**Kick-off memo: Pirani vacuum gauge head**

Our customers run fore-lines, load locks and small chambers, and need to see rough vacuum at the port. We will build a passive Pirani head: a sensor that judges pressure by how gas cools a heated wire, with a fixed cable to our existing controller. Plan for 3,000 a year. It is a mid-priced instrument. A failed head is exchanged whole.

**Ports**
- KF10 to ISO 2861, with the user's own clamp.
- Screwed port: M20 x 1.5 external thread, a bore taking a 10.5 mm pilot, and a countersunk mouth for a 9 x 2.5 O-ring.

**Controller**
- Scale 5 to 0.001 mbar, nitrogen.
- Four-way socket for flat blades 4 x 1.2 mm; it must be impossible to plug in reversed.
- It feeds 0.8 V, 25 mA at most, and completes the bridge with two equal resistors. The meter needs at least 40 mV between atmosphere and vacuum at 20 °C.

**Targets**
- Set up for the screwed port: at most 190 mm long, inside a 55 mm circle round the port's axis, cable bend aside.
- At most 300 g with cable. Cable reach at least 1.8 m.
- At most 10 cm³ of added gas volume; no passage under 5 mm.
- 2 bar inside during purging; full vacuum otherwise. No baking.
- Room 5 to 40 °C. The atmosphere reading drifts by no more than 2% of span.
- Technicians set the atmosphere and vacuum readings without opening the head; the settings are covered in use.
- A 30 N tug on the cable does no harm.
- Users rinse the inside with a little acetone.

**Shop and suppliers**
We have lathes, mills, saws, presses, brazing, laser and resistance welding, leak testing and an electronics bench. Outside firms do moulding, casting, sheet metal, wire and spring work, rubber, plating, printing, circuit boards and cable assemblies.

## Design

**What the brief turns into**

The vacuum side must be clean, tight and safe at 2 bar; I take that as the full pressure difference. The electrical side must draw under 25 mA and give 40 mV. The cable must pull on metal, never on solder. Two kinds of port mean one standard flange plus a removable adapter.

**1. Coil the hot wire**

At 0.8 V and 25 mA the two arms must total at least 32 ohms. I choose an 18 ohm filament and a matching arm: 0.8 / 36 = 22 mA. In 0.05 mm platinum-rhodium, 18 ohms takes 184 mm of wire. Straight, it would use nearly the whole 190 mm. A straight 50 mm wire would have to be 0.026 mm thick, and more fragile. So I buy a coil, 0.5 mm across and 48 mm free, and stretch it to 50 mm.

The coil pulls about 10 mN. Its 7 mg sags 0.069 x 50 / (8 x 10) = 0.04 mm when level, against a 1.6 mm gap to its support.

**2. Hang everything hot on one header**

Two bought glass-sealed pins pass through a stainless header plate. A 1 mm stainless rod, lapped 5 mm on one pin, carries the far end of the filament. The alternative, a pin at each end of the tube, puts a second header across the gas inlet. With one header the filament is welded and measured in the open, then slid in.

The pins are offset so that the filament lies on the tube's axis, beside the first pin.

**3. A stock tube for the gas**

The tube is 304L, 14 mm outside, 11 mm bore and 80 mm long. Hoop stress at 2 bar is 0.2 x 5.5 / 1.5 = 0.73 MPa, so stock size settles the wall, not strength. The flange is brazed on one end and the header welded on the other; no rubber or glue seals the tube itself.

**4. Make the second arm follow the wall**

The arm must rise with room temperature as the filament does, 0.17% per K. A 14 ohm copper coil sits on a phenolic former round the tube. It has 10 ohms in series, and 47.5 ohms plus a 100 ohm trimmer across both. The trimmer moves the arm from 15.9 to 20.6 ohms, either side of the filament's 18.1 at atmosphere. At balance the arm rises 0.57 x 14 x 0.39% / 18.1 = 0.17% per K, where 0.57 is the share of the copper's change that reaches the terminals.

A 200 ohm trimmer in series with the meter sets the vacuum reading.

**5. Put the board round the tube**

The same board placed 2 mm behind the pins would start 21 mm further back and make the assembly 193 mm long. A shorter one could fit, but would crowd the trimmers among the wire pads and leave the space beside the tube empty. So the 42 x 35 mm board has a 17.2 mm slot that straddles the 16.2 mm coil. The trimmers stand one to each side of the axis, each under a 4 mm hole with a push-in cap.

**6. One moulding for both halves of the case**

A box and lid need two tools. Two identical ABS halves, 82 x 40 mm and 12.8 mm deep, need one. Each has a tongue on one side and a rebate on the other, and two screws enter from each face. The price is two extra cap holes on the plain face, which caps blank. Crush ribs 0.15 mm under the tube's diameter take up moulding tolerance.

The case starts 53 mm behind the flange face. That leaves room for a clamp or nut and keeps the ABS away from the rinsing end.

**7. Take the cable's pull to the tube**

Two ribs squeeze the 5.5 mm cable to 4.8 mm. The case must then not slide on the tube, and crush ribs alone rely on friction. A 2 mm stainless plate welded to the tube therefore sits in a pocket in the shells and stops pull and twist. At 30 N each shell's stop rib takes 15 N. Even at the rib's tip that gives 15 x 2 / (12 x 1.4² / 6) = 7.7 MPa, or 15.3 MPa if one rib takes it all, against about 40 MPa for ABS.

**8. An adapter nut that goes on from the side**

A hinged clamp would work, but its wing screw stands out to one side. A closed nut must go on before the anchor plate is welded, and is then trapped between flange and case and cannot be replaced. I use a nut with a side window and a horseshoe lip. It slips over the tube, its cone seats on the flange's 15° back, and its M33 x 1.5 thread draws in the adapter. The centring ring's 3.9 mm web is the stop, and squeezes the 5 mm O-ring by 22%.

The nut is glass-filled nylon. It holds about 8 cm³: 11 g in nylon, but nearly 70 g in brass, which would take the head to 325 g or more.

**9. A brass screwed end**

The adapter is a threaded flange silver-soldered to a nipple, with a captive union nut. Turned in one piece, the nipple could not pass its 17 mm collar through the nut's 14.2 mm bore. Flats for a 12 mm spanner hold the nipple while the coupling nut is tightened. Brass turns well and suits unbaked rough vacuum.

**How each piece is made at 3,000 a year**

- Sensor flange, header plate, adapter flange, nipple, union nut: turned from bar. Seal faces are fine-turned; the adapter flange's thread is chamfered.
- Tube and coil former: sawn from stock tube.
- Anchor plate: laser cut, with 0.2 mm of play on the tube.
- Support rod: bent wire, 2 mm bend radius.
- Shells, caps, coupling nut: injection moulded. The shells and nut have 1° of draft (0.6° on the shells' ribs and cores), the shells also bosses cored 2.4 and 3.3 mm; the nut needs a slide and an unscrewing core.
- Compensator: wound on its former and varnished.
- Board: 1.6 mm FR4, etched and drilled.
- Bought: lead-throughs, filament, trimmers, resistors, centring ring with O-ring, nose O-ring, 2.9 x 19 tapping screws, cable, cable sleeve and latching plug. Two of the plug's blades lie across the other two, so it fits one way only.

**Order of assembly**

1. Braze flange to tube; weld on the anchor plate.
2. Weld the lead-throughs into the header; leak test.
3. Weld on the rod, then the stretched filament; measure its resistance.
4. Slide the header into the tube, weld the rim, leak test again.
5. Wind the compensator and glue its former on the tube.
6. Solder board, links, coil tails and cable on the bench, with both board faces free.
7. Lay all this in one shell, close with the other, drive four screws.
8. Calibrate; fit the caps.
9. Slide the union nut on the nipple, solder on the adapter flange, add the nose O-ring.
10. Fit coupling nut, centring ring and adapter.

**Check against the brief**

| Target | Verdict |
|---|---|
| 190 mm long, 55 mm circle | Met: 172.4 mm; the case corners need 46 mm |
| 300 g | Not shown: 270 g estimated, but 2 m of solid 5.5 mm PVC cable weighs about 70 g and would make it about 300 g; weigh the cable, and choose a lighter one of the same diameter, to suit the grip, if need be |
| Cable reach 1.8 m | Met: 2 m |
| KF10 and M20 x 1.5 ports | Met in size; sealing to be tested |
| Four-way socket, no reversal | Met: 4 x 1.2 mm blades, two crossed |
| 25 mA | Met at nominal values: 22 mA trimmed, about 24 mA at 5 °C with the trimmer at its low end; the 4% left must be checked against filament and resistor tolerances |
| 40 mV | To be tested; estimate 50 mV |
| Scale 5 to 0.001 mbar | To be tested; open above 1 mbar, where the signal is weak |
| Atmosphere drift 2%, 5 to 40 °C | To be tested; estimate under 1% |
| 10 cm³, 5 mm passage | Met: about 9 cm³ with adapter; 6 mm |
| 2 bar inside, full vacuum | Tube met at 0.73 MPa against 304L's 170 MPa, and vacuum loads it less; joints to be tested |
| Settings reached with the case shut, and covered | Met: capped 4 mm holes |
| 30 N tug | Stop ribs met for a straight pull; cable grip to be tested; side pull puts 30 x 0.139 = 4.2 N m on the coupling, to be worked out and tested |
| Acetone rinse | Met inside the sensor, with the adapter and its O-rings off; the ABS case must be kept dry; the filament's reading after draining is to be tested |
| Mid price | Not costed |

**Trade-offs and open points**

- One compensator holds the atmosphere reading but not the span, which falls by an estimated 0.6% per K. For readings under 0.01 or over 1 mbar, trim at the working room temperature. At 40 °C the loss is 12%; the buyer must say whether that will do.
- Between 1 and 5 mbar the signal changes by less than 1 mV. The sensor must give more there, as a thinner, straight but more fragile wire would, or the buyer agree to a coarser end of scale; this is to be settled before release.
- A shock of about 35 g could swing the filament on to its rod. Laying the rod on the far side of its pin would widen the gap to 3.6 mm; this is to be settled before release.
- The filament cannot be replaced.
- The coupling nut's lip is open on one side. Its tightening torque, estimated at 2 N m, needs a trial, after its stress and creep under seal load, 2 bar and side pull are calculated.

design.py (build123d, millimetres) builds the pieces and their assembly, and ends with product, the parts list, where each made piece names the folder of its shop programs. Its other words: bodies: what moves as one, the first standing still; joins: how the copies of a body hold; joints: a tree, each at 0 in the pose drawn; after: joints that move first; holds_by: the pair that keeps a setting, or hand, or load; stops: copies that meet at the end of a range; cables: drawn only; order: each copy with the way it comes from, and how far; show: about six seconds of the product at work; comes_out: pulls right out; along: threaded on before the wire is fixed; part_of: the larger machine; in_place: wound, tied or threaded where it sits; yearly: how many are made in a year; spec: the ratings, loads, sizes and flows of such a product; harnesses: wires and cables with their ends, holds and runs, cut to length.

FILE: design.py
"""Passive Pirani gauge head with a KF10 flange, a brass union adapter and a 2 m lead."""
from math import cos, pi, radians, sin, tan

from build123d import *


# Flange and centring ring to ISO 2861, KF10
KF_D, KF_RIM, KF_TAPER = 30, 3, 15
KF_RECESS_D, KF_RECESS = 12.2, 2.5
RING_LIP_D, RING_BORE, RING_H, RING_WEB = 12, 10, 8, 3.9
SEAL_BORE, SEAL_W = 15, 5.6  # O-ring 15 x 5, squeezed 22% to the web

EDGE = 0.3  # broken edges of turned pieces

# Sensor
HUB_D, HUB_BLEND, FLANGE_H = 15.5, 1, 6
TUBE_D, TUBE_OUT = 14, 53  # TUBE_OUT: from the flange's face to the case
TUBE_BORE, TUBE_L = 11, 80  # holds 7.8 cm3 of gas
ANCHOR_X, ANCHOR_W, ANCHOR_H, ANCHOR_T, ANCHOR_R = 15, 34.8, 20.6, 2, 1.5  # holds the case against pull and twist
CUT_PLAY = 0.2  # round the laser-cut anchor plate
JOINT_GAP = 0.1  # on the diameter of turned seats that are brazed, soldered or welded
HEADER_RIM, HEADER_SPIGOT = 1.5, 1.5
EYELET_D, EYELET_RIM_D, EYELET_RIM, BEAD_D = 2.4, 3.2, 0.5, 1.8  # glass-to-metal lead-throughs
PIN_D, PIN_PITCH, PIN_OUT = 1, 4, 6
ROD_LAP, ROD_BEND = 5, 2
# 124 turns of 0.05 platinum-rhodium wire, 7 mg: 18 ohm at 20 C, rising 0.17%/K like the compensator's arm
FILAMENT_D, FILAMENT_L = 0.5, 50
FILAMENT_FREE = 48
TAIL_D, TAIL_FREE, TAIL_LAP = 0.3, 1, 3
COIL_X, COIL_L, COIL_BUILD = 19.5, 8, 0.6  # 203 turns of 0.125 copper wire, 14 ohm
FORMER_D, FORMER_BORE, FORMER_END = 15, 14.2, 1.5  # insulates the winding from the tube
HEADER_H = HEADER_RIM + HEADER_SPIGOT
PIN_L = HEADER_H + 2 * PIN_OUT
PIN_YS = [n * PIN_PITCH - (PIN_D + TAIL_D) / 2 for n in (0, 1)]  # the filament lies on the axis, beside the first pin
ROD_Y = PIN_YS[1] - PIN_D
ROD_L, ROD_TIP = ROD_LAP + FILAMENT_L + (PIN_D + TAIL_D) / 2, ROD_Y + TAIL_LAP

# Case: x from the tube's end wall, z from the seam
CASE_L, CASE_W, CASE_T, CASE_R = 82, 40, 25.6, 2
WALL, INSIDE_R, ROOT_R, DRAFT = 2.2, 0.8, 0.5, 1
SPOUT_D, SPOUT_L = 9.5, 4
CABLE_D = 5.5
SCREWS = [(9, 11.5), (73.5, -8)]
COUNTERBORE_D, COUNTERBORE = 6.2, 3
SCREW_D, SCREW_L, CLEARANCE_D, PILOT_D, PILOT = 2.9, 19, 3.3, 2.4, 10.5
BOSS_D, SEAT_D, SEAT_T = 6, 9, 1.8
RIB, RIB_DRAFT, STOP_W, STOP_H = 1.4, 0.6, 12, 2
GRIP_D, GRIP_PITCH = 4.8, 3  # two ribs squeeze the cable 13%
TONGUE_W, TONGUE_H, TONGUE_L, PLAY = 1, 1, 70, 0.1
LEDGE_XS, LEDGE_Y, KEY_Y = (21, 57), 13.5, 16.2
CRUSH, CRUSH_R, CRUSH_ANGLE = 0.15, 0.5, 35  # the screws shut ribs this much under the tube's size, and pips under the board's
CAPS = [(26.5, 13), (39, -13)]
CAP_D, CAP_H, CAP_EDGE = 6.6, 1.6, 0.5
CAP_HOLE_D, CAP_STEM_D, CAP_BEAD_D, CAP_STEM_L, CAP_CORE_D = 4, 4.2, 4.7, 4, 2.2
HALF_T = CASE_T / 2
GRIP_X, GRIP_Y = SCREWS[1]
STOP_X, CRADLE_X = [ANCHOR_X + side * ((ANCHOR_T + RIB) / 2 + CUT_PLAY) for side in (-1, 1)]

# Board, in the case's x and y; the trimmers stand under the caps of the back shell, which carries the lettering
BOARD_X, BOARD_L, BOARD_W, BOARD_T = 18, 42, 35, 1.6
SLOT_END, SLOT_W, BOARD_R = 39, 17.2, 1
TRIMMERS = [(x, -y) for x, y in CAPS]  # set atmosphere, set vacuum
TRIMMER_SIZE, ROTOR_D, ROTOR_H, TRIMMER_TURN = (7, 6.6, 4.6), 3, 1.6, 270
TRIMMER_PINS, TRIMMER_HOLE_D = [(0, -2.54), (2.54, 0), (0, 2.54)], 0.8
LINK_PADS_X, LEAD_PADS_X, STRIP_X = 44, 53, 69

# Coupling nut: z from the sensor flange's face, window toward +x
NUT_D, NUT_FRONT, NUT_BACK = 42, -10.5, 8.5
NUT_FRONT_D, NUT_BAND, NUT_BACK_D, NUT_R = 38, (-8.5, 4.5), 33, 2
THROAT_D, WINDOW_W, WINDOW_Z, HORN_X = 23, 32, -5, 11.5
FLUTE_W, FLUTE, FLUTES, FLUTE_PITCH = 6.5, 0.6, 5, 45
NUT_THREAD_D, NUT_THREAD_END, PITCH, NUT_SEAT_D = 33, -1.5, 1.5, 31  # M33 x 1.5

# Adapter: z toward the nose
ADAPTER_T = 6
NIPPLE_BORE, NOSE_D, NOSE_L, NOSE_CORD, COLLAR_D = 6, 10.5, 5.5, 2.5, 17
SHANK_D, SHANK_L, COLLAR_L = 14, 13.5, 4.5
# A face seal: the nose pilots in the port's bore, and the collar presses the O-ring into the port's countersunk mouth
NOSE_GROOVE_D, NOSE_GROOVE_W, NOSE_RING_BORE = 9.4, 2.8, 9  # the groove keeps the ring on, stretched 4%
FLATS_AF, FLATS_Z, FLATS_L = 11.9, 1.5, 7  # for a 12 mm spanner (ISO 272), with the union nut slid forward
UNION_D, UNION_L, BAND_D, BAND_L, UNION_CHAMFER = 24, 14, 23.5, 6, 0.8
KNURL_TEETH, KNURL_ROWS, KNURL_H, KNURL_ROOT = 60, 7, 0.3, 0.1
TOMMY_D, TOMMY_Z = 2.5, 2
UNION_THREAD_D, UNION_WALL, UNION_BORE, RELIEF_D, RELIEF_W, TOMMY_DEPTH = 20, 4, 14.2, 20.3, 3, 2.5  # M20 x 1.5
THREAD_CHAMFER = 0.8
SPIGOT_L = ADAPTER_T - KF_RECESS
NIPPLE_L = SHANK_L + COLLAR_L + NOSE_L

# Four-way flat-blade plug: x from the hood's mouth toward the cable
HOOD_L, HOOD_W, HOOD_T, HOOD_R, HOOD_BACK_R = 26, 20, 17, 2, 4
HOOD_WALL, INSERT_IN, BLADE_TAIL = 0.6, 7, 3
INSERT_OUT, HOOD_PIN_X, HOOD_PIN_D = 1.5, 3.5, 1.6
BLADE_W, BLADE_T, BLADE_L, BLADE_Y, BLADE_Z = 4, 1.2, 10, 4, 3.2
LEAF_W, LEAF_T, LEAF_TIP, LEAF_ROOT, LEAF_LIFT = 12.5, 0.4, -11, 23, 2.5
FLARE_L, FLARE = 3.5, 1
RIVET_X, RIVET_PITCH, RIVET_D = 20, 6, 2
STRAP_X, STRAP_W, STRAP_L, STRAP_T, STRAP_GAP, TAB_W, TAB_X = 31.5, 4.5, 19, 1, 3, 5.5, 20
STRAP_SCREW_Y, STRAP_SCREW_D, STRAP_SCREW_L = 7.2, 2, 12
SLEEVE_D, SLEEVE_X, SLEEVE_L, SLEEVE_SQUEEZE = 7.5, 25, 24, 0.2

LEAN, WINDOW_TURN, TOMMY_TURN = 12, -65, 75
AXIS_Z = (CASE_W / 2 - HALF_T * tan(radians(DRAFT)) - CASE_R) * cos(radians(LEAN)) + (HALF_T - CASE_R) * sin(radians(LEAN)) + CASE_R
CASE = Pos(TUBE_OUT, 0, AXIS_Z) * Rot(-90 - LEAN, 0, 0)
PLUG = Pos(20, 126, 10.9) * Rot(0, 0, 37) * Rot(-20, 0, 0)
LOOPS = [(160, 8, 20), (182, 44, 13), (204, 89, 12), (217, 136, 19), (204, 170, 28), (166, 180, 35), (126, 165, 36),
         (95, 132, 32), (84, 91, 28), (91, 56, 23), (111, 37, 18), (143, 38, 11), (175, 62, 5), (191, 107, 3),
         (178, 152, 3), (139, 173, 7), (96, 162, 10), (60, 139, 10), (38, 106, 5), (44, 67, 3), (70, 45, 3),
         (103, 40, 3), (135, 52, 3), (156, 83, 3), (151, 129, 3), (126, 162, 3), (89, 169, 3), (62, 146, 3),
         (54, 106, 3), (75, 72, 4), (105, 52, 6), (132, 62, 9), (150, 100, 10), (140, 134, 10), (108, 145, 10),
         (74, 135, 10), (60, 101, 10), (68, 62, 10), (90, 39, 11), (119, 25, 13), (146, 17, 21), (172, 14, 30),
         (198, 30, 38), (211, 66, 42), (204, 113, 40), (180, 150, 34), (144, 165, 27), (107, 165, 18), (79, 163, 13)]

# Places along the axis, from the sensor flange's face
HEADER_X = KF_RECESS + TUBE_L - HEADER_SPIGOT
PIN_X = HEADER_X - PIN_OUT
NIPPLE_X = -RING_WEB - ADAPTER_T


def section(*corners):
    """Half section of a round piece, from (radius, z) corners."""
    with BuildSketch(Plane.XZ) as half:
        Polygon(*corners, align=None)
    return half.sketch


def flange_back(d):
    """Height of a KF flange's tapered back at diameter d."""
    return KF_RIM + (KF_D - d) / 2 * tan(radians(KF_TAPER))


def make_round(d, length, bore=0):
    with BuildPart() as piece:
        with BuildSketch():
            Circle(d / 2)
            if bore:
                Circle(bore / 2, mode=Mode.SUBTRACT)
        extrude(amount=length)
    return piece.part


def make_sensor_flange():
    socket = (TUBE_D + JOINT_GAP) / 2
    with BuildPart() as flange:
        revolve(section((KF_RECESS_D / 2, 0), (KF_D / 2 - EDGE, 0), (KF_D / 2, EDGE), (KF_D / 2, KF_RIM),
                        (HUB_D / 2, flange_back(HUB_D)), (HUB_D / 2, FLANGE_H), (socket, FLANGE_H),
                        (socket, KF_RECESS), (KF_RECESS_D / 2, KF_RECESS)), Axis.Z)
        fillet(flange.edges().filter_by(GeomType.CIRCLE).group_by(Axis.Z)[-2], HUB_BLEND)
    return flange.part


def make_sensor_tube():
    with BuildPart() as tube:
        with BuildSketch():
            Circle(TUBE_D / 2)
            Circle(TUBE_BORE / 2, mode=Mode.SUBTRACT)
        extrude(amount=TUBE_L)
        chamfer(tube.edges().filter_by(GeomType.CIRCLE), EDGE)
    return tube.part


def make_anchor_plate():
    with BuildPart() as plate:
        with BuildSketch():
            RectangleRounded(ANCHOR_H, ANCHOR_W, ANCHOR_R)
            Circle((TUBE_D + CUT_PLAY) / 2, mode=Mode.SUBTRACT)
        extrude(amount=ANCHOR_T)
    return plate.part


def make_header_plate():
    spigot = (TUBE_BORE - JOINT_GAP) / 2
    with BuildPart() as plate:
        revolve(section((0, 0), (spigot, 0), (spigot, HEADER_SPIGOT), (TUBE_D / 2, HEADER_SPIGOT),
                        (TUBE_D / 2, HEADER_H), (0, HEADER_H)), Axis.Z)
        with Locations(*[(0, y) for y in PIN_YS]):
            Hole((EYELET_D + JOINT_GAP) / 2)
    return plate.part


def make_seal_eyelet():
    top = HEADER_H + EYELET_RIM
    with BuildPart() as eyelet:
        revolve(section((BEAD_D / 2, 0), (EYELET_D / 2, 0), (EYELET_D / 2, HEADER_H), (EYELET_RIM_D / 2, HEADER_H),
                        (EYELET_RIM_D / 2, top), (BEAD_D / 2, top)), Axis.Z)
    return eyelet.part


def make_seal_bead():
    return make_round(BEAD_D, HEADER_H + EYELET_RIM, PIN_D)


def make_header_pin():
    return make_round(PIN_D, PIN_L)


def make_support_rod():
    with BuildPart() as rod:
        with BuildLine(Plane.YZ):
            FilletPolyline((0, 0), (0, -ROD_L), (-ROD_TIP, -ROD_L), radius=ROD_BEND)
        with BuildSketch():
            Circle(PIN_D / 2)
        sweep()
    return rod.part


def make_filament():
    with BuildPart() as filament:
        with BuildLine(Plane.YZ):  # one tail along the pin and one along the rod's tip, thicker than the wire
            FilletPolyline((0, TAIL_LAP), (0, -FILAMENT_L), (-TAIL_LAP, -FILAMENT_L), radius=TAIL_D)
        with BuildSketch(Plane.XY.offset(TAIL_LAP)):
            Circle(TAIL_D / 2)
        sweep()
        with Locations((0, 0, -FILAMENT_L / 2)):  # the open coil's envelope
            Cylinder(FILAMENT_D / 2, FILAMENT_L - 2 * TAIL_FREE)
    return filament.part


def make_coil_former():
    return make_round(FORMER_D, COIL_L + 2 * FORMER_END, FORMER_BORE)


def make_compensator():
    return make_round(FORMER_D + 2 * COIL_BUILD, COIL_L, FORMER_D)


def shell_outside():
    """The shell's outer form, before it is hollowed."""
    with BuildPart() as form:
        with BuildSketch():
            with Locations((CASE_L / 2, 0)):
                RectangleRounded(CASE_L, CASE_W, CASE_R + 0.5)
        extrude(amount=-HALF_T, taper=DRAFT)
        fillet(form.edges().group_by(Axis.Z)[0], CASE_R)
        with BuildSketch(Plane.YZ.offset(CASE_L - WALL / 2)):  # cable spout
            Circle(SPOUT_D / 2)
            split(bisect_by=Plane.XZ)
        extrude(amount=WALL / 2 + SPOUT_L)
        split(bisect_by=Plane.YZ.offset(CASE_L + SPOUT_L).rotated((0, DRAFT, 0)), keep=Keep.BOTTOM)
        with BuildSketch(Plane.XY.offset(-HALF_T)):
            with Locations(*SCREWS):
                Circle(COUNTERBORE_D / 2)
        extrude(amount=COUNTERBORE, taper=DRAFT, mode=Mode.SUBTRACT)
    return form.part


def make_shell():
    depth = HALF_T - WALL
    seat_z = COUNTERBORE + SEAT_T - HALF_T
    in_wall = (CASE_W - WALL) / 2
    pilots = [(x, -y) for x, y in SCREWS]
    outside = shell_outside()
    with BuildPart() as shell:
        add(outside)
        with BuildSketch():
            with Locations((CASE_L / 2, 0)):
                RectangleRounded(CASE_L - 2 * WALL, CASE_W - 2 * WALL, INSIDE_R + 0.5)
        room = extrude(amount=-depth, taper=DRAFT, mode=Mode.PRIVATE)
        add(room.fillet(INSIDE_R, room.edges().group_by(Axis.Z)[0]), mode=Mode.SUBTRACT)
        with BuildSketch(Plane.XY.offset(-depth)):  # seats under the screw heads
            with Locations(*SCREWS):
                Circle(SEAT_D / 2)
        extrude(amount=depth + seat_z, taper=DRAFT)
        with BuildSketch(Plane.XY.offset(-depth)):  # screw bosses
            with Locations(*SCREWS, *pilots):
                Circle(BOSS_D / 2 + depth * tan(radians(DRAFT)))
        extrude(amount=depth, taper=DRAFT)
        with BuildSketch(Plane.XY.offset(-depth)):  # stop in front of the anchor plate
            with Locations((STOP_X, 0)):
                Rectangle(RIB, STOP_W)
        extrude(amount=STOP_H, taper=RIB_DRAFT)
        with BuildSketch(Plane.XY.offset(-depth)):  # the tube's cradle, the cable grip and the board's keys
            with Locations((CRADLE_X, 0)):
                Rectangle(RIB, 2 * in_wall)
            with Locations((GRIP_X, 0)), GridLocations(GRIP_PITCH, 0, 2, 1):
                Rectangle(RIB, 2 * abs(GRIP_Y))
            with Locations(*[(x, side * (KEY_Y + in_wall) / 2) for x in LEDGE_XS for side in (1, -1)]):
                Rectangle(RIB, in_wall - KEY_Y)
        extrude(amount=depth, taper=RIB_DRAFT)
        with BuildSketch(Plane.XY.offset(-depth)):  # ledges that trap the board
            with Locations(*[(x, side * (LEDGE_Y + in_wall) / 2) for x in LEDGE_XS for side in (1, -1)]):
                Rectangle(RIB, in_wall - LEDGE_Y)
        extrude(amount=depth - BOARD_T / 2 - PLAY, taper=RIB_DRAFT)
        floors = shell.faces().filter_by(Plane.XY).filter_by_position(Axis.Z, -depth - PLAY, -depth + PLAY)
        fillet([edge for floor in floors for root in floor.inner_wires() for edge in root.edges()], ROOT_R)
        add(outside, mode=Mode.INTERSECT)
        with Locations((CASE_L / 2, CASE_W / 2 - WALL, 0)):  # tongue
            Box(TONGUE_L, TONGUE_W, TONGUE_H, align=(Align.CENTER, Align.MIN, Align.MIN))
        with Locations((CASE_L / 2, WALL - CASE_W / 2 + PLAY, 0)):  # rebate for the other shell's tongue
            Box(TONGUE_L + 2 * PLAY, TONGUE_W + 2 * PLAY, TONGUE_H + 2 * PLAY,
                align=(Align.CENTER, Align.MAX, Align.MAX), mode=Mode.SUBTRACT)
        with BuildSketch(Plane.XY.offset(-BOARD_T / 2 - PLAY)):  # crush pips on the ledges
            with Locations(*[(x, side * (LEDGE_Y + KEY_Y) / 2) for x in LEDGE_XS for side in (1, -1)]):
                Circle(CRUSH_R)
        extrude(amount=PLAY + CRUSH / 2, taper=60)
        with BuildSketch(Plane.YZ):  # the tube's seats, with two crush ribs each
            Circle(TUBE_D / 2 + PLAY)
            with PolarLocations((TUBE_D - CRUSH) / 2 + CRUSH_R, 2, -90 - CRUSH_ANGLE, 2 * CRUSH_ANGLE, endpoint=True):
                Circle(CRUSH_R, mode=Mode.SUBTRACT)
        extrude(amount=BOARD_X, mode=Mode.SUBTRACT)
        for x, d, length in ((GRIP_X, GRIP_D, 2 * GRIP_PITCH), (CASE_L, CABLE_D + 2 * PLAY, 2 * SPOUT_L + WALL)):
            with Locations((x, 0)):
                Cylinder(d / 2, length, rotation=(0, 90, 0), mode=Mode.SUBTRACT)
        for places, d, deep in ((SCREWS, CLEARANCE_D, HALF_T), (pilots, PILOT_D, PILOT)):
            with BuildSketch():
                with Locations(*places):
                    Circle(d / 2)
            extrude(amount=-deep, taper=RIB_DRAFT, mode=Mode.SUBTRACT)
        with Locations(*CAPS):
            Hole(CAP_HOLE_D / 2)
    return shell.part


def make_cap():
    with BuildPart() as cap:
        with BuildSketch(Plane.XZ):
            with BuildLine():
                Polyline((0, CAP_H), (0, 0), (CAP_CORE_D / 2, 0), (CAP_CORE_D / 2, -CAP_STEM_L),
                         (CAP_STEM_D / 2 - EDGE, -CAP_STEM_L), (CAP_BEAD_D / 2, -WALL - PLAY - EDGE), (CAP_STEM_D / 2, -WALL - PLAY),
                         (CAP_STEM_D / 2, 0), (CAP_D / 2, 0), (CAP_D / 2, CAP_EDGE))
                TangentArc((0, CAP_H), (CAP_D / 2, CAP_EDGE), tangent=(1, 0))
            make_face()
        revolve(axis=Axis.Z)
    return cap.part


def make_board():
    with BuildPart() as board:
        with BuildSketch() as outline:
            with Locations((BOARD_X, 0)):
                Rectangle(BOARD_L, BOARD_W, align=(Align.MIN, Align.CENTER))
            Rectangle(2 * SLOT_END, SLOT_W, mode=Mode.SUBTRACT)
            fillet(outline.vertices(), BOARD_R)
            with Locations(*[(x, side * BOARD_W / 2) for x in LEDGE_XS for side in (1, -1)]):  # notches for the keys
                RectangleRounded(RIB + 2 * PLAY, BOARD_W - 2 * KEY_Y + BOARD_R, BOARD_R / 2, mode=Mode.SUBTRACT)
        extrude(amount=BOARD_T)
        with Locations(*TRIMMERS):
            with Locations(*TRIMMER_PINS):
                Hole(TRIMMER_HOLE_D / 2)
    return board.part


def nut_bore():
    """The thread, and behind it the cone that fits a KF10 flange's back."""
    with BuildPart() as bore:
        revolve(section((0, NUT_FRONT), (NUT_THREAD_D / 2, NUT_FRONT), (NUT_THREAD_D / 2, NUT_THREAD_END),
                        (NUT_SEAT_D / 2, NUT_THREAD_END), (NUT_SEAT_D / 2 - PLAY, flange_back(NUT_SEAT_D - 2 * PLAY)),
                        (THROAT_D / 2, flange_back(THROAT_D)), (0, flange_back(THROAT_D))), Axis.Z)
    return bore.part


def nut_window():
    """The flange's and the tube's way in from the side."""
    lip = flange_back(WINDOW_W)
    half = [(WINDOW_W / 2, WINDOW_Z), (WINDOW_W / 2, lip), (THROAT_D / 2, lip), (THROAT_D / 2, NUT_BACK + 1)]
    with BuildPart() as window:
        for x in (0, NUT_D):
            with BuildSketch(Plane.YZ.offset(x)):
                Polygon(*half, *[(-y, z) for y, z in reversed(half)], align=None)
                if x:
                    offset(amount=x * tan(radians(DRAFT)), kind=Kind.INTERSECTION)
        loft(ruled=True)
        with BuildSketch(Plane.YZ):
            Polygon((0, lip), *half[2:], (0, NUT_BACK + 1), align=None)
        revolve(axis=Axis.Z, revolution_arc=180)
    return window.part


def make_coupling_nut():
    start, end = NUT_BAND
    lean = (end - start) * tan(radians(DRAFT))
    with BuildPart() as flutes:
        revolve(section((NUT_D / 2 - FLUTE, start), (NUT_D, start), (NUT_D, NUT_BACK),
                        (NUT_D / 2 - FLUTE - lean, NUT_BACK)), Axis.Z)
        with BuildSketch(Plane.XY.offset(NUT_BACK)):
            with PolarLocations(NUT_D / 2, FLUTES, 90, FLUTES * FLUTE_PITCH):
                Rectangle(FLUTE_W, FLUTE_W)
        extrude(amount=start - NUT_BACK, taper=DRAFT, mode=Mode.INTERSECT)
    with BuildPart() as nut:
        revolve(section((0, NUT_FRONT), (NUT_FRONT_D / 2, NUT_FRONT), (NUT_D / 2, start), (NUT_D / 2 - lean, end),
                        (NUT_BACK_D / 2, NUT_BACK), (0, NUT_BACK)), Axis.Z)
        front, _, shoulder, back = nut.edges().filter_by(GeomType.CIRCLE).sort_by(Axis.Z)
        fillet([front, shoulder, back], NUT_R)
        for cut in (flutes.part, nut_bore(), nut_window()):
            add(cut, mode=Mode.SUBTRACT)
        with BuildSketch(Plane.XY.offset(NUT_BACK)):  # blunt ends of the horseshoe
            with Locations((HORN_X, 0)):
                Rectangle(NUT_D, NUT_D, align=(Align.MIN, Align.CENTER))
        extrude(amount=WINDOW_Z - NUT_BACK, taper=DRAFT, mode=Mode.SUBTRACT)
    return nut.part


def make_adapter_flange():
    rim, socket = NUT_THREAD_D / 2, (SHANK_D + JOINT_GAP) / 2
    with BuildPart() as flange:  # KF10 seal face and recess
        revolve(section((KF_RECESS_D / 2, 0), (rim - THREAD_CHAMFER, 0), (rim, THREAD_CHAMFER),
                        (rim, ADAPTER_T - THREAD_CHAMFER), (rim - THREAD_CHAMFER, ADAPTER_T), (socket + EDGE, ADAPTER_T),
                        (socket, ADAPTER_T - EDGE), (socket, KF_RECESS), (KF_RECESS_D / 2, KF_RECESS)), Axis.Z)
    return flange.part


def make_nipple():
    with BuildPart() as nipple:
        for d, z, length in ((SHANK_D, -SPIGOT_L, SPIGOT_L + SHANK_L), (COLLAR_D, SHANK_L, COLLAR_L), (NOSE_D, SHANK_L + COLLAR_L, NOSE_L)):
            with BuildSketch(Plane.XY.offset(z)):
                Circle(d / 2)
            extrude(amount=length)
        rims = nipple.edges().filter_by(GeomType.CIRCLE)
        chamfer(rims.group_by(SortBy.RADIUS)[-1] + rims.group_by(Axis.Z)[-1], EDGE)
        with BuildSketch(Plane.XY.offset(SHANK_L + COLLAR_L)):  # O-ring groove
            Circle(NOSE_D / 2)
            Circle(NOSE_GROOVE_D / 2, mode=Mode.SUBTRACT)
        extrude(amount=NOSE_GROOVE_W, mode=Mode.SUBTRACT)
        with BuildSketch(Plane.XY.offset(FLATS_Z)):  # flats to hold it against the coupling nut
            Rectangle(COLLAR_D, COLLAR_D)
            Rectangle(COLLAR_D, FLATS_AF, mode=Mode.SUBTRACT)
        extrude(amount=FLATS_L, mode=Mode.SUBTRACT)
        Hole(NIPPLE_BORE / 2)
    return nipple.part


def make_union_nut():
    thread, relief_end = UNION_THREAD_D / 2, UNION_WALL + RELIEF_W
    across, along = pi * UNION_D / KNURL_TEETH, 2 * (UNION_L - UNION_CHAMFER - BAND_L) / (KNURL_ROWS + 1)
    with BuildPart() as diamond:
        with BuildSketch(Plane.YZ.offset(UNION_D / 2 - KNURL_H)):
            Polygon((across / 2, 0), (0, along / 2), (-across / 2, 0), (0, -along / 2), align=None)
            offset(amount=-KNURL_ROOT / 2, kind=Kind.INTERSECTION)
        extrude(amount=KNURL_H, taper=45)
    with BuildPart() as nut:
        revolve(section((UNION_BORE / 2, 0), (BAND_D / 2, 0), (BAND_D / 2, UNION_L - UNION_CHAMFER + (UNION_D - BAND_D) / 2),
                        (UNION_D / 2 - UNION_CHAMFER, UNION_L), (thread, UNION_L),
                        (thread, relief_end), (RELIEF_D / 2, relief_end), (RELIEF_D / 2, UNION_WALL),
                        (UNION_BORE / 2, UNION_WALL)), Axis.Z)
        with Locations(*[Pos(0, 0, BAND_L + row * along / 2) * Rot(0, 0, (row + 0.5) * 180 / KNURL_TEETH) for row in range(1, KNURL_ROWS + 1)]):
            with PolarLocations(0, KNURL_TEETH):  # diamond knurl
                add(diamond.part)
        with Locations(*[Plane((0, side * BAND_D / 2, TOMMY_Z), z_dir=(0, side, 0)) for side in (1, -1)]):
            Hole(TOMMY_D / 2, TOMMY_DEPTH)  # for a pin spanner
    return nut.part


def make_centring_ring():
    with BuildPart() as ring:
        Cylinder(RING_LIP_D / 2, RING_H)
        Cylinder(SEAL_BORE / 2, RING_WEB)
        Hole(RING_BORE / 2)
    return ring.part


def make_flange_seal():
    with BuildPart() as seal:
        with BuildSketch(Plane.XZ):
            with Locations(((SEAL_BORE + SEAL_W) / 2, 0)):
                RectangleRounded(SEAL_W, RING_WEB, 0.4 * RING_WEB)
        revolve(axis=Axis.Z)
    return seal.part


def make_nose_seal():
    with BuildPart() as seal:
        Torus((NOSE_GROOVE_D + NOSE_CORD) / 2, NOSE_CORD / 2)
    return seal.part


def make_case_screw():
    head_d, head_h, point = 5.5, 2.4, 2.3
    with BuildPart() as screw:
        revolve(section((0, -SCREW_L), (EDGE, -SCREW_L), (SCREW_D / 2, point - SCREW_L), (SCREW_D / 2, 0),
                        (head_d / 2, 0), (head_d / 2, head_h), (0, head_h)), Axis.Z)
        fillet(screw.edges().filter_by(GeomType.CIRCLE).sort_by(Axis.Z)[-1], head_h / 2)
        for turn in (45, -45):  # cross recess
            with BuildSketch(Plane.XY.offset(head_h)):
                Rectangle(SCREW_D, 0.8, rotation=turn)
            extrude(amount=-1.5, mode=Mode.SUBTRACT)
    return screw.part


def make_trimmer():
    length, width, height = TRIMMER_SIZE
    with BuildPart() as body:
        Box(length, width, height, align=(Align.CENTER, Align.CENTER, Align.MIN))
        with Locations((0, 0, height)):
            Hole((ROTOR_D + PLAY) / 2, ROTOR_H)
        with BuildSketch():
            with Locations(*TRIMMER_PINS):
                Circle(0.3)
        extrude(amount=-2 * BOARD_T)
    return body.part


def make_trimmer_rotor():
    with BuildPart() as rotor:
        Cylinder(ROTOR_D / 2, ROTOR_H, align=(Align.CENTER, Align.CENTER, Align.MAX))
        Box(0.8 * ROTOR_D, 0.6, ROTOR_H, mode=Mode.SUBTRACT)
    return rotor.part


def make_plug_hood():
    with BuildPart() as hood:
        Box(HOOD_L, HOOD_W, HOOD_T, align=(Align.MIN, Align.CENTER, Align.CENTER))
        fillet(hood.edges().filter_by(Axis.Z).group_by(Axis.X)[-1], HOOD_BACK_R)
        fillet(hood.edges().filter_by(Plane.XY).filter_by_position(Axis.X, 1, HOOD_L), HOOD_R)
        offset(amount=-HOOD_WALL, openings=hood.faces().sort_by(Axis.X)[0])
        with Locations(Plane.YZ):
            Hole(SLEEVE_D / 2 + PLAY)
        with Locations((HOOD_PIN_X, 0)):
            Hole(HOOD_PIN_D / 2)
        with Locations((TAB_X + STRAP_T / 2, 0)):  # slots for the straps' hooks
            Box(STRAP_T, TAB_W, HOOD_T, mode=Mode.SUBTRACT)
        with Locations(Plane.XZ):
            with Locations((RIVET_X, RIVET_PITCH / 2), (RIVET_X, -RIVET_PITCH / 2)):
                Hole(RIVET_D / 2)
    return hood.part


# Blades 1 to 4; 2 and 4 lie across 1 and 3, so that the plug goes in one way only
BLADES = [Pos(0, y, z) * Rot(turn, 0, 0) for z in (-BLADE_Z, BLADE_Z) for y, turn in ((-BLADE_Y, 90), (BLADE_Y, 0))]


def make_plug_insert():
    with BuildPart() as insert:
        with BuildSketch(Plane.YZ):
            RectangleRounded(HOOD_W, HOOD_T, HOOD_R)
        extrude(amount=-INSERT_OUT)
        with BuildSketch(Plane.YZ):
            RectangleRounded(HOOD_W - 2 * HOOD_WALL, HOOD_T - 2 * HOOD_WALL, HOOD_R - HOOD_WALL)
        extrude(amount=INSERT_IN)
        with Locations(*BLADES):
            Box(HOOD_L, BLADE_W, BLADE_T, mode=Mode.SUBTRACT)
        with Locations((HOOD_PIN_X, 0)):
            Hole(HOOD_PIN_D / 2)
    return insert.part


def make_plug_blade():
    with BuildPart() as blade:
        with Locations((-INSERT_OUT - BLADE_L, 0)):
            Box(BLADE_L + INSERT_OUT + INSERT_IN + BLADE_TAIL, BLADE_W, BLADE_T, align=(Align.MIN, Align.CENTER, Align.CENTER))
        chamfer(blade.edges().filter_by(Axis.Z).group_by(Axis.X)[0], BLADE_W / 5)
    return blade.part


def make_plug_latch():
    joggle, flare_x = (RIVET_X - 3, RIVET_X - 8), LEAF_TIP + FLARE_L
    catch_x = flare_x + 2
    with BuildPart() as leaf:
        with BuildSketch(Plane.XZ):
            under = [(LEAF_ROOT, 0), (joggle[0], 0), (joggle[1], LEAF_LIFT - 0.5), (flare_x, LEAF_LIFT), (LEAF_TIP, LEAF_LIFT + FLARE)]
            Polygon(*under, *[(x, z + LEAF_T) for x, z in reversed(under)], align=None)
        extrude(amount=LEAF_W / 2, both=True)
        with BuildSketch(), Locations(((LEAF_ROOT + LEAF_TIP) / 2, 0)):
            RectangleRounded(LEAF_ROOT - LEAF_TIP, LEAF_W, HOOD_R)
        extrude(amount=2 * LEAF_LIFT, mode=Mode.INTERSECT)
        with BuildSketch(Plane.XZ):  # catch for the socket's keeper, with its lead-in
            Polygon((catch_x - 2, LEAF_LIFT + PLAY), (catch_x, LEAF_LIFT - 1.2), (catch_x, LEAF_LIFT + PLAY), align=None)
        extrude(amount=LEAF_W / 5, both=True)
        with BuildSketch(Plane.XY.offset(LEAF_LIFT + LEAF_T)), Locations((catch_x - 0.8, 0)):  # the dent that raises it
            SlotOverall(LEAF_W / 3, 1, rotation=90)
        extrude(amount=-LEAF_T + PLAY, mode=Mode.SUBTRACT)
        with Locations((RIVET_X, RIVET_PITCH / 2), (RIVET_X, -RIVET_PITCH / 2)):
            Hole(RIVET_D / 2)
    return leaf.part


def make_plug_rivet(d, grip):
    with BuildPart() as rivet:
        revolve(section((0, 0), (d / 2, 0), (d / 2, grip / 2), (d, grip / 2), (d, (grip + d) / 2), (0, (grip + d) / 2)), Axis.Z)
        fillet(rivet.edges().filter_by(GeomType.CIRCLE).sort_by(Axis.Z)[-1], 0.45 * d)
        mirror(about=Plane.XY)
    return rivet.part


def make_plug_strap():
    seat, top, near = SLEEVE_D / 2 - SLEEVE_SQUEEZE, HOOD_T / 2 + STRAP_T, STRAP_X - STRAP_W / 2
    with BuildPart() as strap:
        with BuildSketch(Plane.YZ.offset(STRAP_X)):
            Circle(seat + STRAP_T)
            Rectangle(STRAP_L, STRAP_GAP + 2 * STRAP_T)
            Circle(seat, mode=Mode.SUBTRACT)
        extrude(amount=STRAP_W / 2, both=True)
        split(bisect_by=Plane.XY.offset(STRAP_GAP / 2))
        ears = strap.edges().filter_by(Axis.Z).group_by(Axis.Y)
        fillet(ears[0] + ears[-1], STRAP_W / 3)
        with BuildSketch(Plane.XZ) as tab:  # hooks into the hood
            Polygon((near, seat + EDGE), (near + STRAP_T, seat + EDGE), (HOOD_L + STRAP_T / 2, top), (TAB_X, top),
                    (TAB_X, top - 2 * STRAP_T), (TAB_X + STRAP_T, top - 2 * STRAP_T), (TAB_X + STRAP_T, HOOD_T / 2),
                    (HOOD_L, HOOD_T / 2), align=None)
            fillet(tab.vertices().group_by(Axis.Y)[-1], STRAP_T)
        extrude(amount=TAB_W / 2, both=True)
        with Locations((STRAP_X, STRAP_SCREW_Y), (STRAP_X, -STRAP_SCREW_Y)):
            Hole(STRAP_SCREW_D / 2)
    return strap.part


def make_plug_screw():
    head_d, head_h = 4, 1.6
    with BuildPart() as screw:
        revolve(section((0, -STRAP_SCREW_L), (STRAP_SCREW_D / 2, -STRAP_SCREW_L), (STRAP_SCREW_D / 2, 0),
                        (head_d / 2, 0), (head_d / 2, head_h), (0, head_h)), Axis.Z)
        with Locations((0, 0, head_h)):
            Box(head_d, 0.6, head_h, mode=Mode.SUBTRACT)
    return screw.part


def on_axis(x, way=1):
    """Place of a round piece on the tube's axis, its z toward the cable (1) or the nose (-1)."""
    return CASE * Pos(x - TUBE_OUT, 0, 0) * Rot(0, 90 * way, 0)


def at(frame, x, y=0, z=0):
    return tuple((frame * Pos(x, y, z)).position)


def toward(frame, x, y=0, z=0):
    return tuple((frame * Pos(x, y, z)).position - frame.position)

if __name__ == "__main__":
    shell, cap, screw = make_shell(), make_cap(), make_case_screw()
    eyelet, bead, pin, trimmer, rotor = make_seal_eyelet(), make_seal_bead(), make_header_pin(), make_trimmer(), make_trimmer_rotor()
    blade, latch, strap, strap_screw = make_plug_blade(), make_plug_latch(), make_plug_strap(), make_plug_screw()
    rivet = make_plug_rivet(RIVET_D, HOOD_WALL + LEAF_T)
    over = Rot(180, 0, 0)
    halves, plug_sides = [CASE, CASE * over], [PLUG, PLUG * over]
    leaves = [side * Pos(0, -HOOD_W / 2) * Rot(90, 0, 0) for side in plug_sides]
    atm, vac = [CASE * Pos(x, y, BOARD_T / 2) for x, y in TRIMMERS]
    assembly = Compound(children=[
        *[half * shell for half in halves],  # Shell
        *[half * Pos(x, y, COUNTERBORE - HALF_T) * over * screw for half in halves for x, y in SCREWS],  # Case screw
        *[half * Pos(x, y, -HALF_T) * over * cap for half in halves for x, y in CAPS],  # Cap
        on_axis(0) * make_sensor_flange(),  # Sensor flange-1
        on_axis(KF_RECESS) * make_sensor_tube(),  # Sensor tube-1
        on_axis(TUBE_OUT + ANCHOR_X - ANCHOR_T / 2) * make_anchor_plate(),  # Anchor plate-1
        on_axis(HEADER_X) * make_header_plate(),  # Header plate-1
        *[on_axis(HEADER_X) * Pos(0, y) * eyelet for y in PIN_YS],  # Seal eyelet
        *[on_axis(HEADER_X) * Pos(0, y) * bead for y in PIN_YS],  # Seal bead
        *[on_axis(PIN_X) * Pos(0, y) * pin for y in PIN_YS],  # Header pin
        on_axis(PIN_X + ROD_LAP) * Pos(0, ROD_Y) * make_support_rod(),  # Support rod-1
        on_axis(PIN_X) * make_filament(),  # Filament-1
        on_axis(TUBE_OUT + COIL_X - FORMER_END) * make_coil_former(),  # Coil former-1
        on_axis(TUBE_OUT + COIL_X) * make_compensator(),  # Compensator-1
        CASE * Pos(0, 0, -BOARD_T / 2) * make_board(),  # Board-1
        atm * trimmer,  # Atmosphere trimmer-1
        atm * Pos(0, 0, TRIMMER_SIZE[2]) * rotor,  # Atmosphere rotor-1
        vac * trimmer,  # Vacuum trimmer-1
        vac * Pos(0, 0, TRIMMER_SIZE[2]) * rotor,  # Vacuum rotor-1
        on_axis(0) * Rot(0, 0, WINDOW_TURN) * make_coupling_nut(),  # Coupling nut-1
        on_axis(-RING_WEB / 2) * make_centring_ring(),  # Centring ring-1
        on_axis(-RING_WEB / 2) * make_flange_seal(),  # Flange O-ring-1
        on_axis(-RING_WEB, -1) * make_adapter_flange(),  # Adapter flange-1
        on_axis(NIPPLE_X, -1) * make_nipple(),  # Nipple-1
        on_axis(NIPPLE_X, -1) * Rot(0, 0, TOMMY_TURN) * make_union_nut(),  # Union nut-1
        on_axis(NIPPLE_X - SHANK_L - COLLAR_L - NOSE_CORD / 2) * make_nose_seal(),  # Nose O-ring-1
        PLUG * make_plug_hood(),  # Plug hood-1
        PLUG * make_plug_insert(),  # Plug insert-1
        *[PLUG * place * blade for place in BLADES],  # Plug blade
        PLUG * Pos(HOOD_PIN_X, 0) * make_plug_rivet(HOOD_PIN_D, HOOD_T),  # Plug cross pin-1
        *[place * latch for place in leaves],  # Plug latch
        *[place * Pos(RIVET_X, side * RIVET_PITCH / 2, (LEAF_T - HOOD_WALL) / 2) * rivet for place in leaves for side in (1, -1)],  # Plug rivet
        *[side * strap for side in plug_sides],  # Plug strap
        *[side * Pos(STRAP_X, -STRAP_SCREW_Y, STRAP_GAP / 2 + STRAP_T) * strap_screw for side in plug_sides],  # Plug screw
        PLUG * Pos(SLEEVE_X, 0) * Rot(0, 90, 0) * make_round(SLEEVE_D, SLEEVE_L, CABLE_D),  # Cable sleeve-1
    ])


def copies(piece, count):
    return [f"{piece}-{n + 1}" for n in range(count)]


ALONG, NOSEWARD = (1, 0, 0), (-1, 0, 0)
BACK, FRONT = toward(CASE, 0, 0, 1), toward(CASE, 0, 0, -1)
LEAD_THROUGH = "glass-to-metal compression lead-through, weld-in stainless eyelet 2.4, gold-plated pin 1 x 15"
PLUG_UNIT = "4-way flat-blade cable plug with metal hood, latches and cable clamp, 250 V 5 A"
PLUG_PIECES = {"Plug hood": (1, "steel DC01", "zinc steel"), "Plug insert": (1, "bakelite", "black plastic"),
               "Plug blade": (4, "brass C260", "blackened steel"),
               "Plug cross pin": (1, "steel DC01", "nickel"), "Plug latch": (2, "spring steel", "nickel"), "Plug rivet": (4, "brass C260", "nickel"),
               "Plug strap": (2, "steel DC01", "nickel"), "Plug screw": (2, "brass C260", "brass")}
CORES = [("FILAMENT", "1", "1", "red"), ("FEED", "2", "3", "blue"), ("NODE", "3", "4", "yellow"), ("METER", "4", "2", "white")]  # net, terminal, blade
VOLTS, AMPS = 0.8, 0.022  # across filament and arm: the filament stays under 300 C in vacuum
UNION_TRAVEL = SHANK_L - UNION_WALL
LINK_X = PIN_X + PIN_L - 1.5 - TUBE_OUT
COIL_R = FORMER_D / 2 + COIL_BUILD
LEAD = Spline(at(CASE, CASE_L), at(CASE, CASE_L + SPOUT_L), *LOOPS, at(PLUG, SLEEVE_X + SLEEVE_L), at(PLUG, SLEEVE_X + SLEEVE_L - SPOUT_L))
LEAD_POINTS = 200

product = {
    "name": "Pirani vacuum gauge head",
    "yearly": 3000,
    "part_of": "vacuum system",
    "pieces": {
        "Shell": {"folder": "shell", "material": "ABS", "finish": "#d81e0c plastic"},
        "Cap": {"folder": "cap", "material": "TPE", "finish": "black plastic"},
        "Sensor flange": {"folder": "sensor_flange", "material": "stainless steel 304L", "finish": "stainless"},
        "Sensor tube": {"folder": "sensor_tube", "material": "stainless steel 304L", "finish": "stainless"},
        "Anchor plate": {"folder": "anchor_plate", "material": "stainless steel 304L", "finish": "stainless"},
        "Header plate": {"folder": "header_plate", "material": "stainless steel 304L", "finish": "stainless"},
        "Support rod": {"folder": "support_rod", "material": "stainless steel 304L", "finish": "stainless"},
        "Coil former": {"folder": "coil_former", "material": "phenolic laminate", "finish": "brown plastic"},
        "Compensator": {"folder": "compensator", "material": "copper winding", "finish": "copper"},
        "Board": {"folder": "board", "material": "FR4", "finish": "green plastic"},
        "Coupling nut": {"folder": "coupling_nut", "material": "PA6-GF30", "finish": "black plastic", "threads": [
            {"male": False, "d": NUT_THREAD_D, "pitch": PITCH, "from": [0, 0, NUT_FRONT], "to": [0, 0, NUT_THREAD_END]}]},
        "Adapter flange": {"folder": "adapter_flange", "material": "brass C360", "finish": "brass", "threads": [
            {"male": True, "d": NUT_THREAD_D, "pitch": PITCH, "from": [0, 0, 0], "to": [0, 0, ADAPTER_T]}]},
        "Nipple": {"folder": "nipple", "material": "brass C360", "finish": "brass"},
        "Union nut": {"folder": "union_nut", "material": "brass C360", "finish": "brass", "threads": [
            {"male": False, "d": UNION_THREAD_D, "pitch": PITCH, "from": [0, 0, UNION_L], "to": [0, 0, UNION_WALL + RELIEF_W]}]},
        "Case screw": {"bought": f"TAPPING {SCREW_D}x{SCREW_L}"},
        "Seal eyelet": {"bought": LEAD_THROUGH, "material": "stainless steel 304L", "finish": "stainless"},
        "Seal bead": {"bought": LEAD_THROUGH, "material": "glass", "finish": "clear"},
        "Header pin": {"bought": LEAD_THROUGH, "material": "nickel alloy Kovar", "finish": "gold"},
        "Filament": {"bought": f"coiled PtRh10 filament wire {FILAMENT_D} x {FILAMENT_FREE} free, 18 ohm 0.01 W", "material": "platinum-rhodium",
                     "finish": "stainless", "grams": 0.007},
        "Atmosphere trimmer": {"bought": "cermet trimmer 7 mm, 100 ohm 0.5 W", "material": "PBT-GF30", "finish": "blue plastic"},
        "Atmosphere rotor": {"bought": "cermet trimmer 7 mm, 100 ohm 0.5 W", "material": "PA6", "finish": "white plastic"},
        "Vacuum trimmer": {"bought": "cermet trimmer 7 mm, 200 ohm 0.5 W", "material": "PBT-GF30", "finish": "blue plastic"},
        "Vacuum rotor": {"bought": "cermet trimmer 7 mm, 200 ohm 0.5 W", "material": "PA6", "finish": "white plastic"},
        "Centring ring": {"bought": "centering ring KF10, stainless with FKM O-ring", "material": "stainless steel 304", "finish": "stainless", "grams": 4.1},
        "Flange O-ring": {"bought": "centering ring KF10, stainless with FKM O-ring", "material": "rubber FKM", "finish": "black rubber", "grams": 2.3},
        "Nose O-ring": {"bought": f"ORING {NOSE_RING_BORE}x{NOSE_CORD}", "material": "rubber NBR", "finish": "black rubber"},
        **{name: {"bought": PLUG_UNIT, "material": material, "finish": finish} for name, (_, material, finish) in PLUG_PIECES.items()},
        "Cable sleeve": {"bought": f"rubber cable sleeve {CABLE_D} x {SLEEVE_D} x {SLEEVE_L}", "material": "rubber CR", "finish": "black rubber"},
    },
    "bodies": {"head": ["Shell-1"], "coupling nut": ["Coupling nut-1"], "union nut": ["Union nut-1"],
               "adapter": ["Adapter flange-1", "Nipple-1", "Nose O-ring-1"],
               "atmosphere cap": ["Cap-3"], "vacuum cap": ["Cap-4"],
               "atmosphere rotor": ["Atmosphere rotor-1"], "vacuum rotor": ["Vacuum rotor-1"]},
    "joins": [
        ["Sensor flange-1", "Sensor tube-1", "braze"],
        ["Anchor plate-1", "Sensor tube-1", "weld"], ["Header plate-1", "Sensor tube-1", "weld"],  # laser, all round
        *[[eyelet, "Header plate-1", "weld"] for eyelet in copies("Seal eyelet", 2)],  # pulsed laser, round the rim
        *[[f"Seal bead-{n}", f"{metal}-{n}", "press"] for n in (1, 2) for metal in ("Seal eyelet", "Header pin")],  # a compression seal: the eyelet is shrunk on glass and pin, as bought
        ["Support rod-1", "Header pin-2", "weld"], ["Filament-1", "Header pin-1", "weld"], ["Filament-1", "Support rod-1", "weld"],  # resistance welds
        ["Compensator-1", "Coil former-1", "glue"], ["Coil former-1", "Sensor tube-1", "glue"],  # varnish; epoxy
        ["Atmosphere trimmer-1", "Board-1", "solder"], ["Vacuum trimmer-1", "Board-1", "solder"],
        ["Cap-1", "Shell-1", "snap"], ["Cap-2", "Shell-1", "snap"],  # these two blank the unused holes, and pull out like the others
        ["Nipple-1", "Adapter flange-1", "solder"],  # silver solder
        ["Plug strap-1", "Cable sleeve-1", "clamp"],
    ],
    "joints": [
        {"name": "coupling", "type": "hinge", "on": "head", "moves": "coupling nut", "at": [0, 0, AXIS_Z], "axis": ALONG,
         "holds_by": ["Coupling nut-1", "Sensor flange-1"]},  # with the adapter out, it also slides back and lifts off sideways
        {"name": "adapter", "type": "screw", "on": "coupling nut", "moves": "adapter", "at": [-RING_WEB, 0, AXIS_Z], "axis": NOSEWARD,
         "pitch": PITCH, "range": [0, 5 * 360], "comes_out": True},
        {"name": "union", "type": "turn-slide", "on": "adapter", "moves": "union nut", "at": [NIPPLE_X, 0, AXIS_Z], "axis": NOSEWARD,
         "range": [0, UNION_TRAVEL], "holds_by": "hand"},  # free on its shank until it is screwed on a port
        # Each cap is held by its stem and bead, and is prised out
        *[{"name": f"{job} cap", "type": "slide", "on": "head", "moves": f"{job} cap", "at": at(CASE, x, y, HALF_T), "axis": BACK,
           "range": [0, 2 * CAP_STEM_L], "comes_out": True, "holds_by": [cap, "Shell-2"]}
          for job, cap, (x, y) in zip(("atmosphere", "vacuum"), ("Cap-3", "Cap-4"), TRIMMERS)],
        *[{"name": f"set {job}", "type": "hinge", "on": "head", "moves": f"{job} rotor", "at": at(CASE, x, y, TRIMMER_SIZE[2]), "axis": FRONT,
           "range": [-TRIMMER_TURN / 2, TRIMMER_TURN / 2], "holds_by": [f"{job.title()} rotor-1", f"{job.title()} trimmer-1"]}
          for job, (x, y) in zip(("atmosphere", "vacuum"), TRIMMERS)],
    ],
    "stops": [{"joint": "adapter", "at": 0, "between": ["Adapter flange-1", "Centring ring-1"]},
              {"joint": "union.slide", "at": 0, "between": ["Union nut-1", "Adapter flange-1"]},
              {"joint": "union.slide", "at": UNION_TRAVEL, "between": ["Union nut-1", "Nipple-1"]}],
    "harnesses": [
        {"name": "Filament links", "after": "@circuit",
         "ends": {"board": {"board": "Board-1", "ref": "R3"},
                  **{f"pin{n}": {"on": f"Header pin-{n}", "by": "solder", "at": at(CASE, LINK_X, y, PIN_D / 2), "out": BACK}
                     for n, y in enumerate(PIN_YS, 1)}},
         "runs": [[f"pin{n}", 16, at(CASE, (LINK_X + LINK_PADS_X) / 2, y, 7), "board"] for n, y in enumerate(PIN_YS, 1)],
         "wires": [["FILAMENT", "pin1.1", "board.1", "AWG26 PTFE red", AMPS], ["NODE", "pin2.1", "board.2", "AWG26 PTFE yellow", AMPS]]},
        {"name": "Compensator tails", "after": "@circuit",  # lead-outs, soldered to the winding under its varnish
         "ends": {"board": {"board": "Board-1", "ref": "R4"},
                  "coil": {"on": "Compensator-1", "by": "lead", "at": at(CASE, COIL_X + COIL_L, -COIL_R * cos(radians(45)), COIL_R * sin(radians(45))),
                           "out": toward(CASE, 1, -0.5, 0.5), "row": toward(CASE, 0, 1, 1), "pitch": 1}},
         "runs": [["coil", 16, "board"]],
         "wires": [["FEED", "coil.1", "board.1", "AWG30 PTFE blue", AMPS], ["COIL", "coil.2", "board.2", "AWG30 PTFE white", AMPS]]},
        {"name": "Lead", "after": "@plug",
         "ends": {"board": {"board": "Board-1", "ref": "J1"},
                  "head": {"by": "strip", "at": at(CASE, STRIP_X), "along": ALONG},
                  "hood": {"by": "strip", "at": at(PLUG, SLEEVE_X - 1), "along": toward(PLUG, -1)},
                  "plug": {"on": "Plug insert-1", "drawn": "Plug hood-1", "by": "solder", "at": at(PLUG, INSERT_IN + BLADE_TAIL), "out": toward(PLUG, 1),
                           "pins": {str(n): at(PLUG * place, INSERT_IN + BLADE_TAIL) for n, place in enumerate(BLADES, 1)}}},
         "holds": {"grip": {"by": "Shell-1", "at": at(CASE, GRIP_X + GRIP_PITCH / 2), "along": ALONG, "after": "Shell-2"},
                   "sleeve": {"by": "Cable sleeve-1", "at": at(PLUG, SLEEVE_X + SLEEVE_L / 2), "along": toward(PLUG, -1)}},
         "runs": [["board", 22, at(CASE, LEAD_PADS_X + 5, 0, 7), "head", 5.3, "grip"],
                  {"via": ["grip", round(LEAD.length), *[list(LEAD @ (n / LEAD_POINTS)) for n in range(1, LEAD_POINTS)], "sleeve"],
                   "dressed": True},
                  ["sleeve", 13, "hood", 15, "plug"]],
         "wires": [wire for net, terminal, blade, colour in CORES for wire in (
             [net, f"board.{terminal}", f"head.{terminal}", f"0.14 mm2 {colour}", AMPS],
             [net, f"hood.{blade}", f"plug.{blade}", f"0.14 mm2 {colour}", AMPS])],
         "cables": [{"kind": "4x0.14 black PVC cable", "d": CABLE_D, "from": "head", "to": "hood", "cores": [[*core, AMPS] for core in CORES]}]},
    ],
    "order": [
        {"group": "header", "steps": [
            {"put": ["Header plate-1"]},
            *[{"put": [f"Seal eyelet-{n}", f"Seal bead-{n}", f"Header pin-{n}"], "from": ALONG, "travel": 20} for n in (1, 2)],
            {"put": ["Support rod-1"], "from": NOSEWARD, "travel": 10},
            {"put": ["Filament-1"], "from": BACK, "travel": 10}]},
        {"group": "coil", "steps": [
            {"put": ["Coil former-1"]},
            {"put": ["Compensator-1"], "in_place": "wound"}]},
        {"group": "sensor", "steps": [
            {"put": ["Sensor tube-1"]},
            {"put": ["Sensor flange-1"], "from": NOSEWARD, "travel": 10},
            {"put": ["Anchor plate-1"], "from": ALONG, "travel": 25},
            {"put": ["@header"], "from": ALONG, "travel": 70},
            {"put": ["@coil"], "from": ALONG, "travel": 25}]},
        {"group": "circuit", "steps": [
            {"put": ["Board-1"]},
            {"put": ["Atmosphere trimmer-1", "Atmosphere rotor-1"], "from": BACK, "travel": 10},
            {"put": ["Vacuum trimmer-1", "Vacuum rotor-1"], "from": BACK, "travel": 10}]},
        {"group": "adapter", "steps": [
            {"put": ["Nipple-1"]},
            {"put": ["Union nut-1"], "from": ALONG, "travel": 25},
            {"put": ["Adapter flange-1"], "from": ALONG, "travel": 10},
            {"put": ["Nose O-ring-1"], "from": NOSEWARD, "travel": 10}]},
        {"group": "plug", "steps": [
            {"put": [name for piece, (count, *_) in PLUG_PIECES.items() for name in copies(piece, count)]},
            {"put": ["Cable sleeve-1"], "from": toward(PLUG, 1), "travel": 20}]},  # goes on the cable before the straps are shut
        {"put": ["@sensor"]},  # sensor, board and lead are soldered together on the bench, before the shells go on
        {"put": ["@circuit"], "from": BACK, "travel": 30},
        {"put": ["@plug"], "from": [0, 0, 1], "travel": 50},
        {"put": ["Shell-1"], "from": FRONT, "travel": 20},
        {"put": ["Shell-2"], "from": BACK, "travel": 20},
        {"put": ["Case screw-1", "Case screw-2"], "from": FRONT, "travel": 25},
        {"put": ["Case screw-3", "Case screw-4"], "from": BACK, "travel": 25},
        {"put": ["Cap-1", "Cap-2"], "from": FRONT, "travel": 10},
        {"put": ["Cap-3", "Cap-4"], "from": BACK, "travel": 10},
        {"put": ["Coupling nut-1"], "path": [[2, 0, 0], toward(on_axis(0) * Rot(0, 0, WINDOW_TURN), -45)]},
        {"put": ["Centring ring-1", "Flange O-ring-1"], "from": NOSEWARD, "travel": 20},
        {"put": ["@adapter"], "from": NOSEWARD, "travel": 15},  # screwed in
    ],
    "show": [{"move": {"coupling": 360, "adapter": 360}, "seconds": 0.8}, {"move": {"coupling": 0, "adapter": 0}, "seconds": 1},
             {"move": {"union.slide": UNION_TRAVEL, "union.turn": 720}, "seconds": 1.4},
             {"move": {"atmosphere cap": 2 * CAP_STEM_L, "vacuum cap": 2 * CAP_STEM_L}, "seconds": 0.6},
             {"move": {"set atmosphere": 90}, "seconds": 0.8}, {"move": {"set vacuum": -60}, "seconds": 0.8},
             {"move": {"atmosphere cap": 0, "vacuum cap": 0}, "seconds": 0.6}],
    "spec": {
        "mates": [["Sensor flange-1", "KF10 flange", [0, 0, AXIS_Z], NOSEWARD], ["Centring ring-1", "KF10 ring"], ["Union nut-1", "M20x1.5"]],
        "vacuum": ["Sensor flange-1", "Sensor tube-1", "Header plate-1", "Adapter flange-1", "Nipple-1"],
        "mbar": 0.001, "bar": 2, "range_c": [5, 40], "volts": VOLTS, "watts": VOLTS * AMPS, "grams": 270,
        "hot": {"Filament-1": 300},
        "loads": [{"in": "Sensor tube-1", "bar": 2}],
        "flows": [{"of": "air", "bar": 2, "in": [NIPPLE_X - NIPPLE_L + 1, 0, AXIS_Z], "out": [0, 0, AXIS_Z], "bore": 5}],  # through the adapter, from the port to the sensor's mouth
    },
}
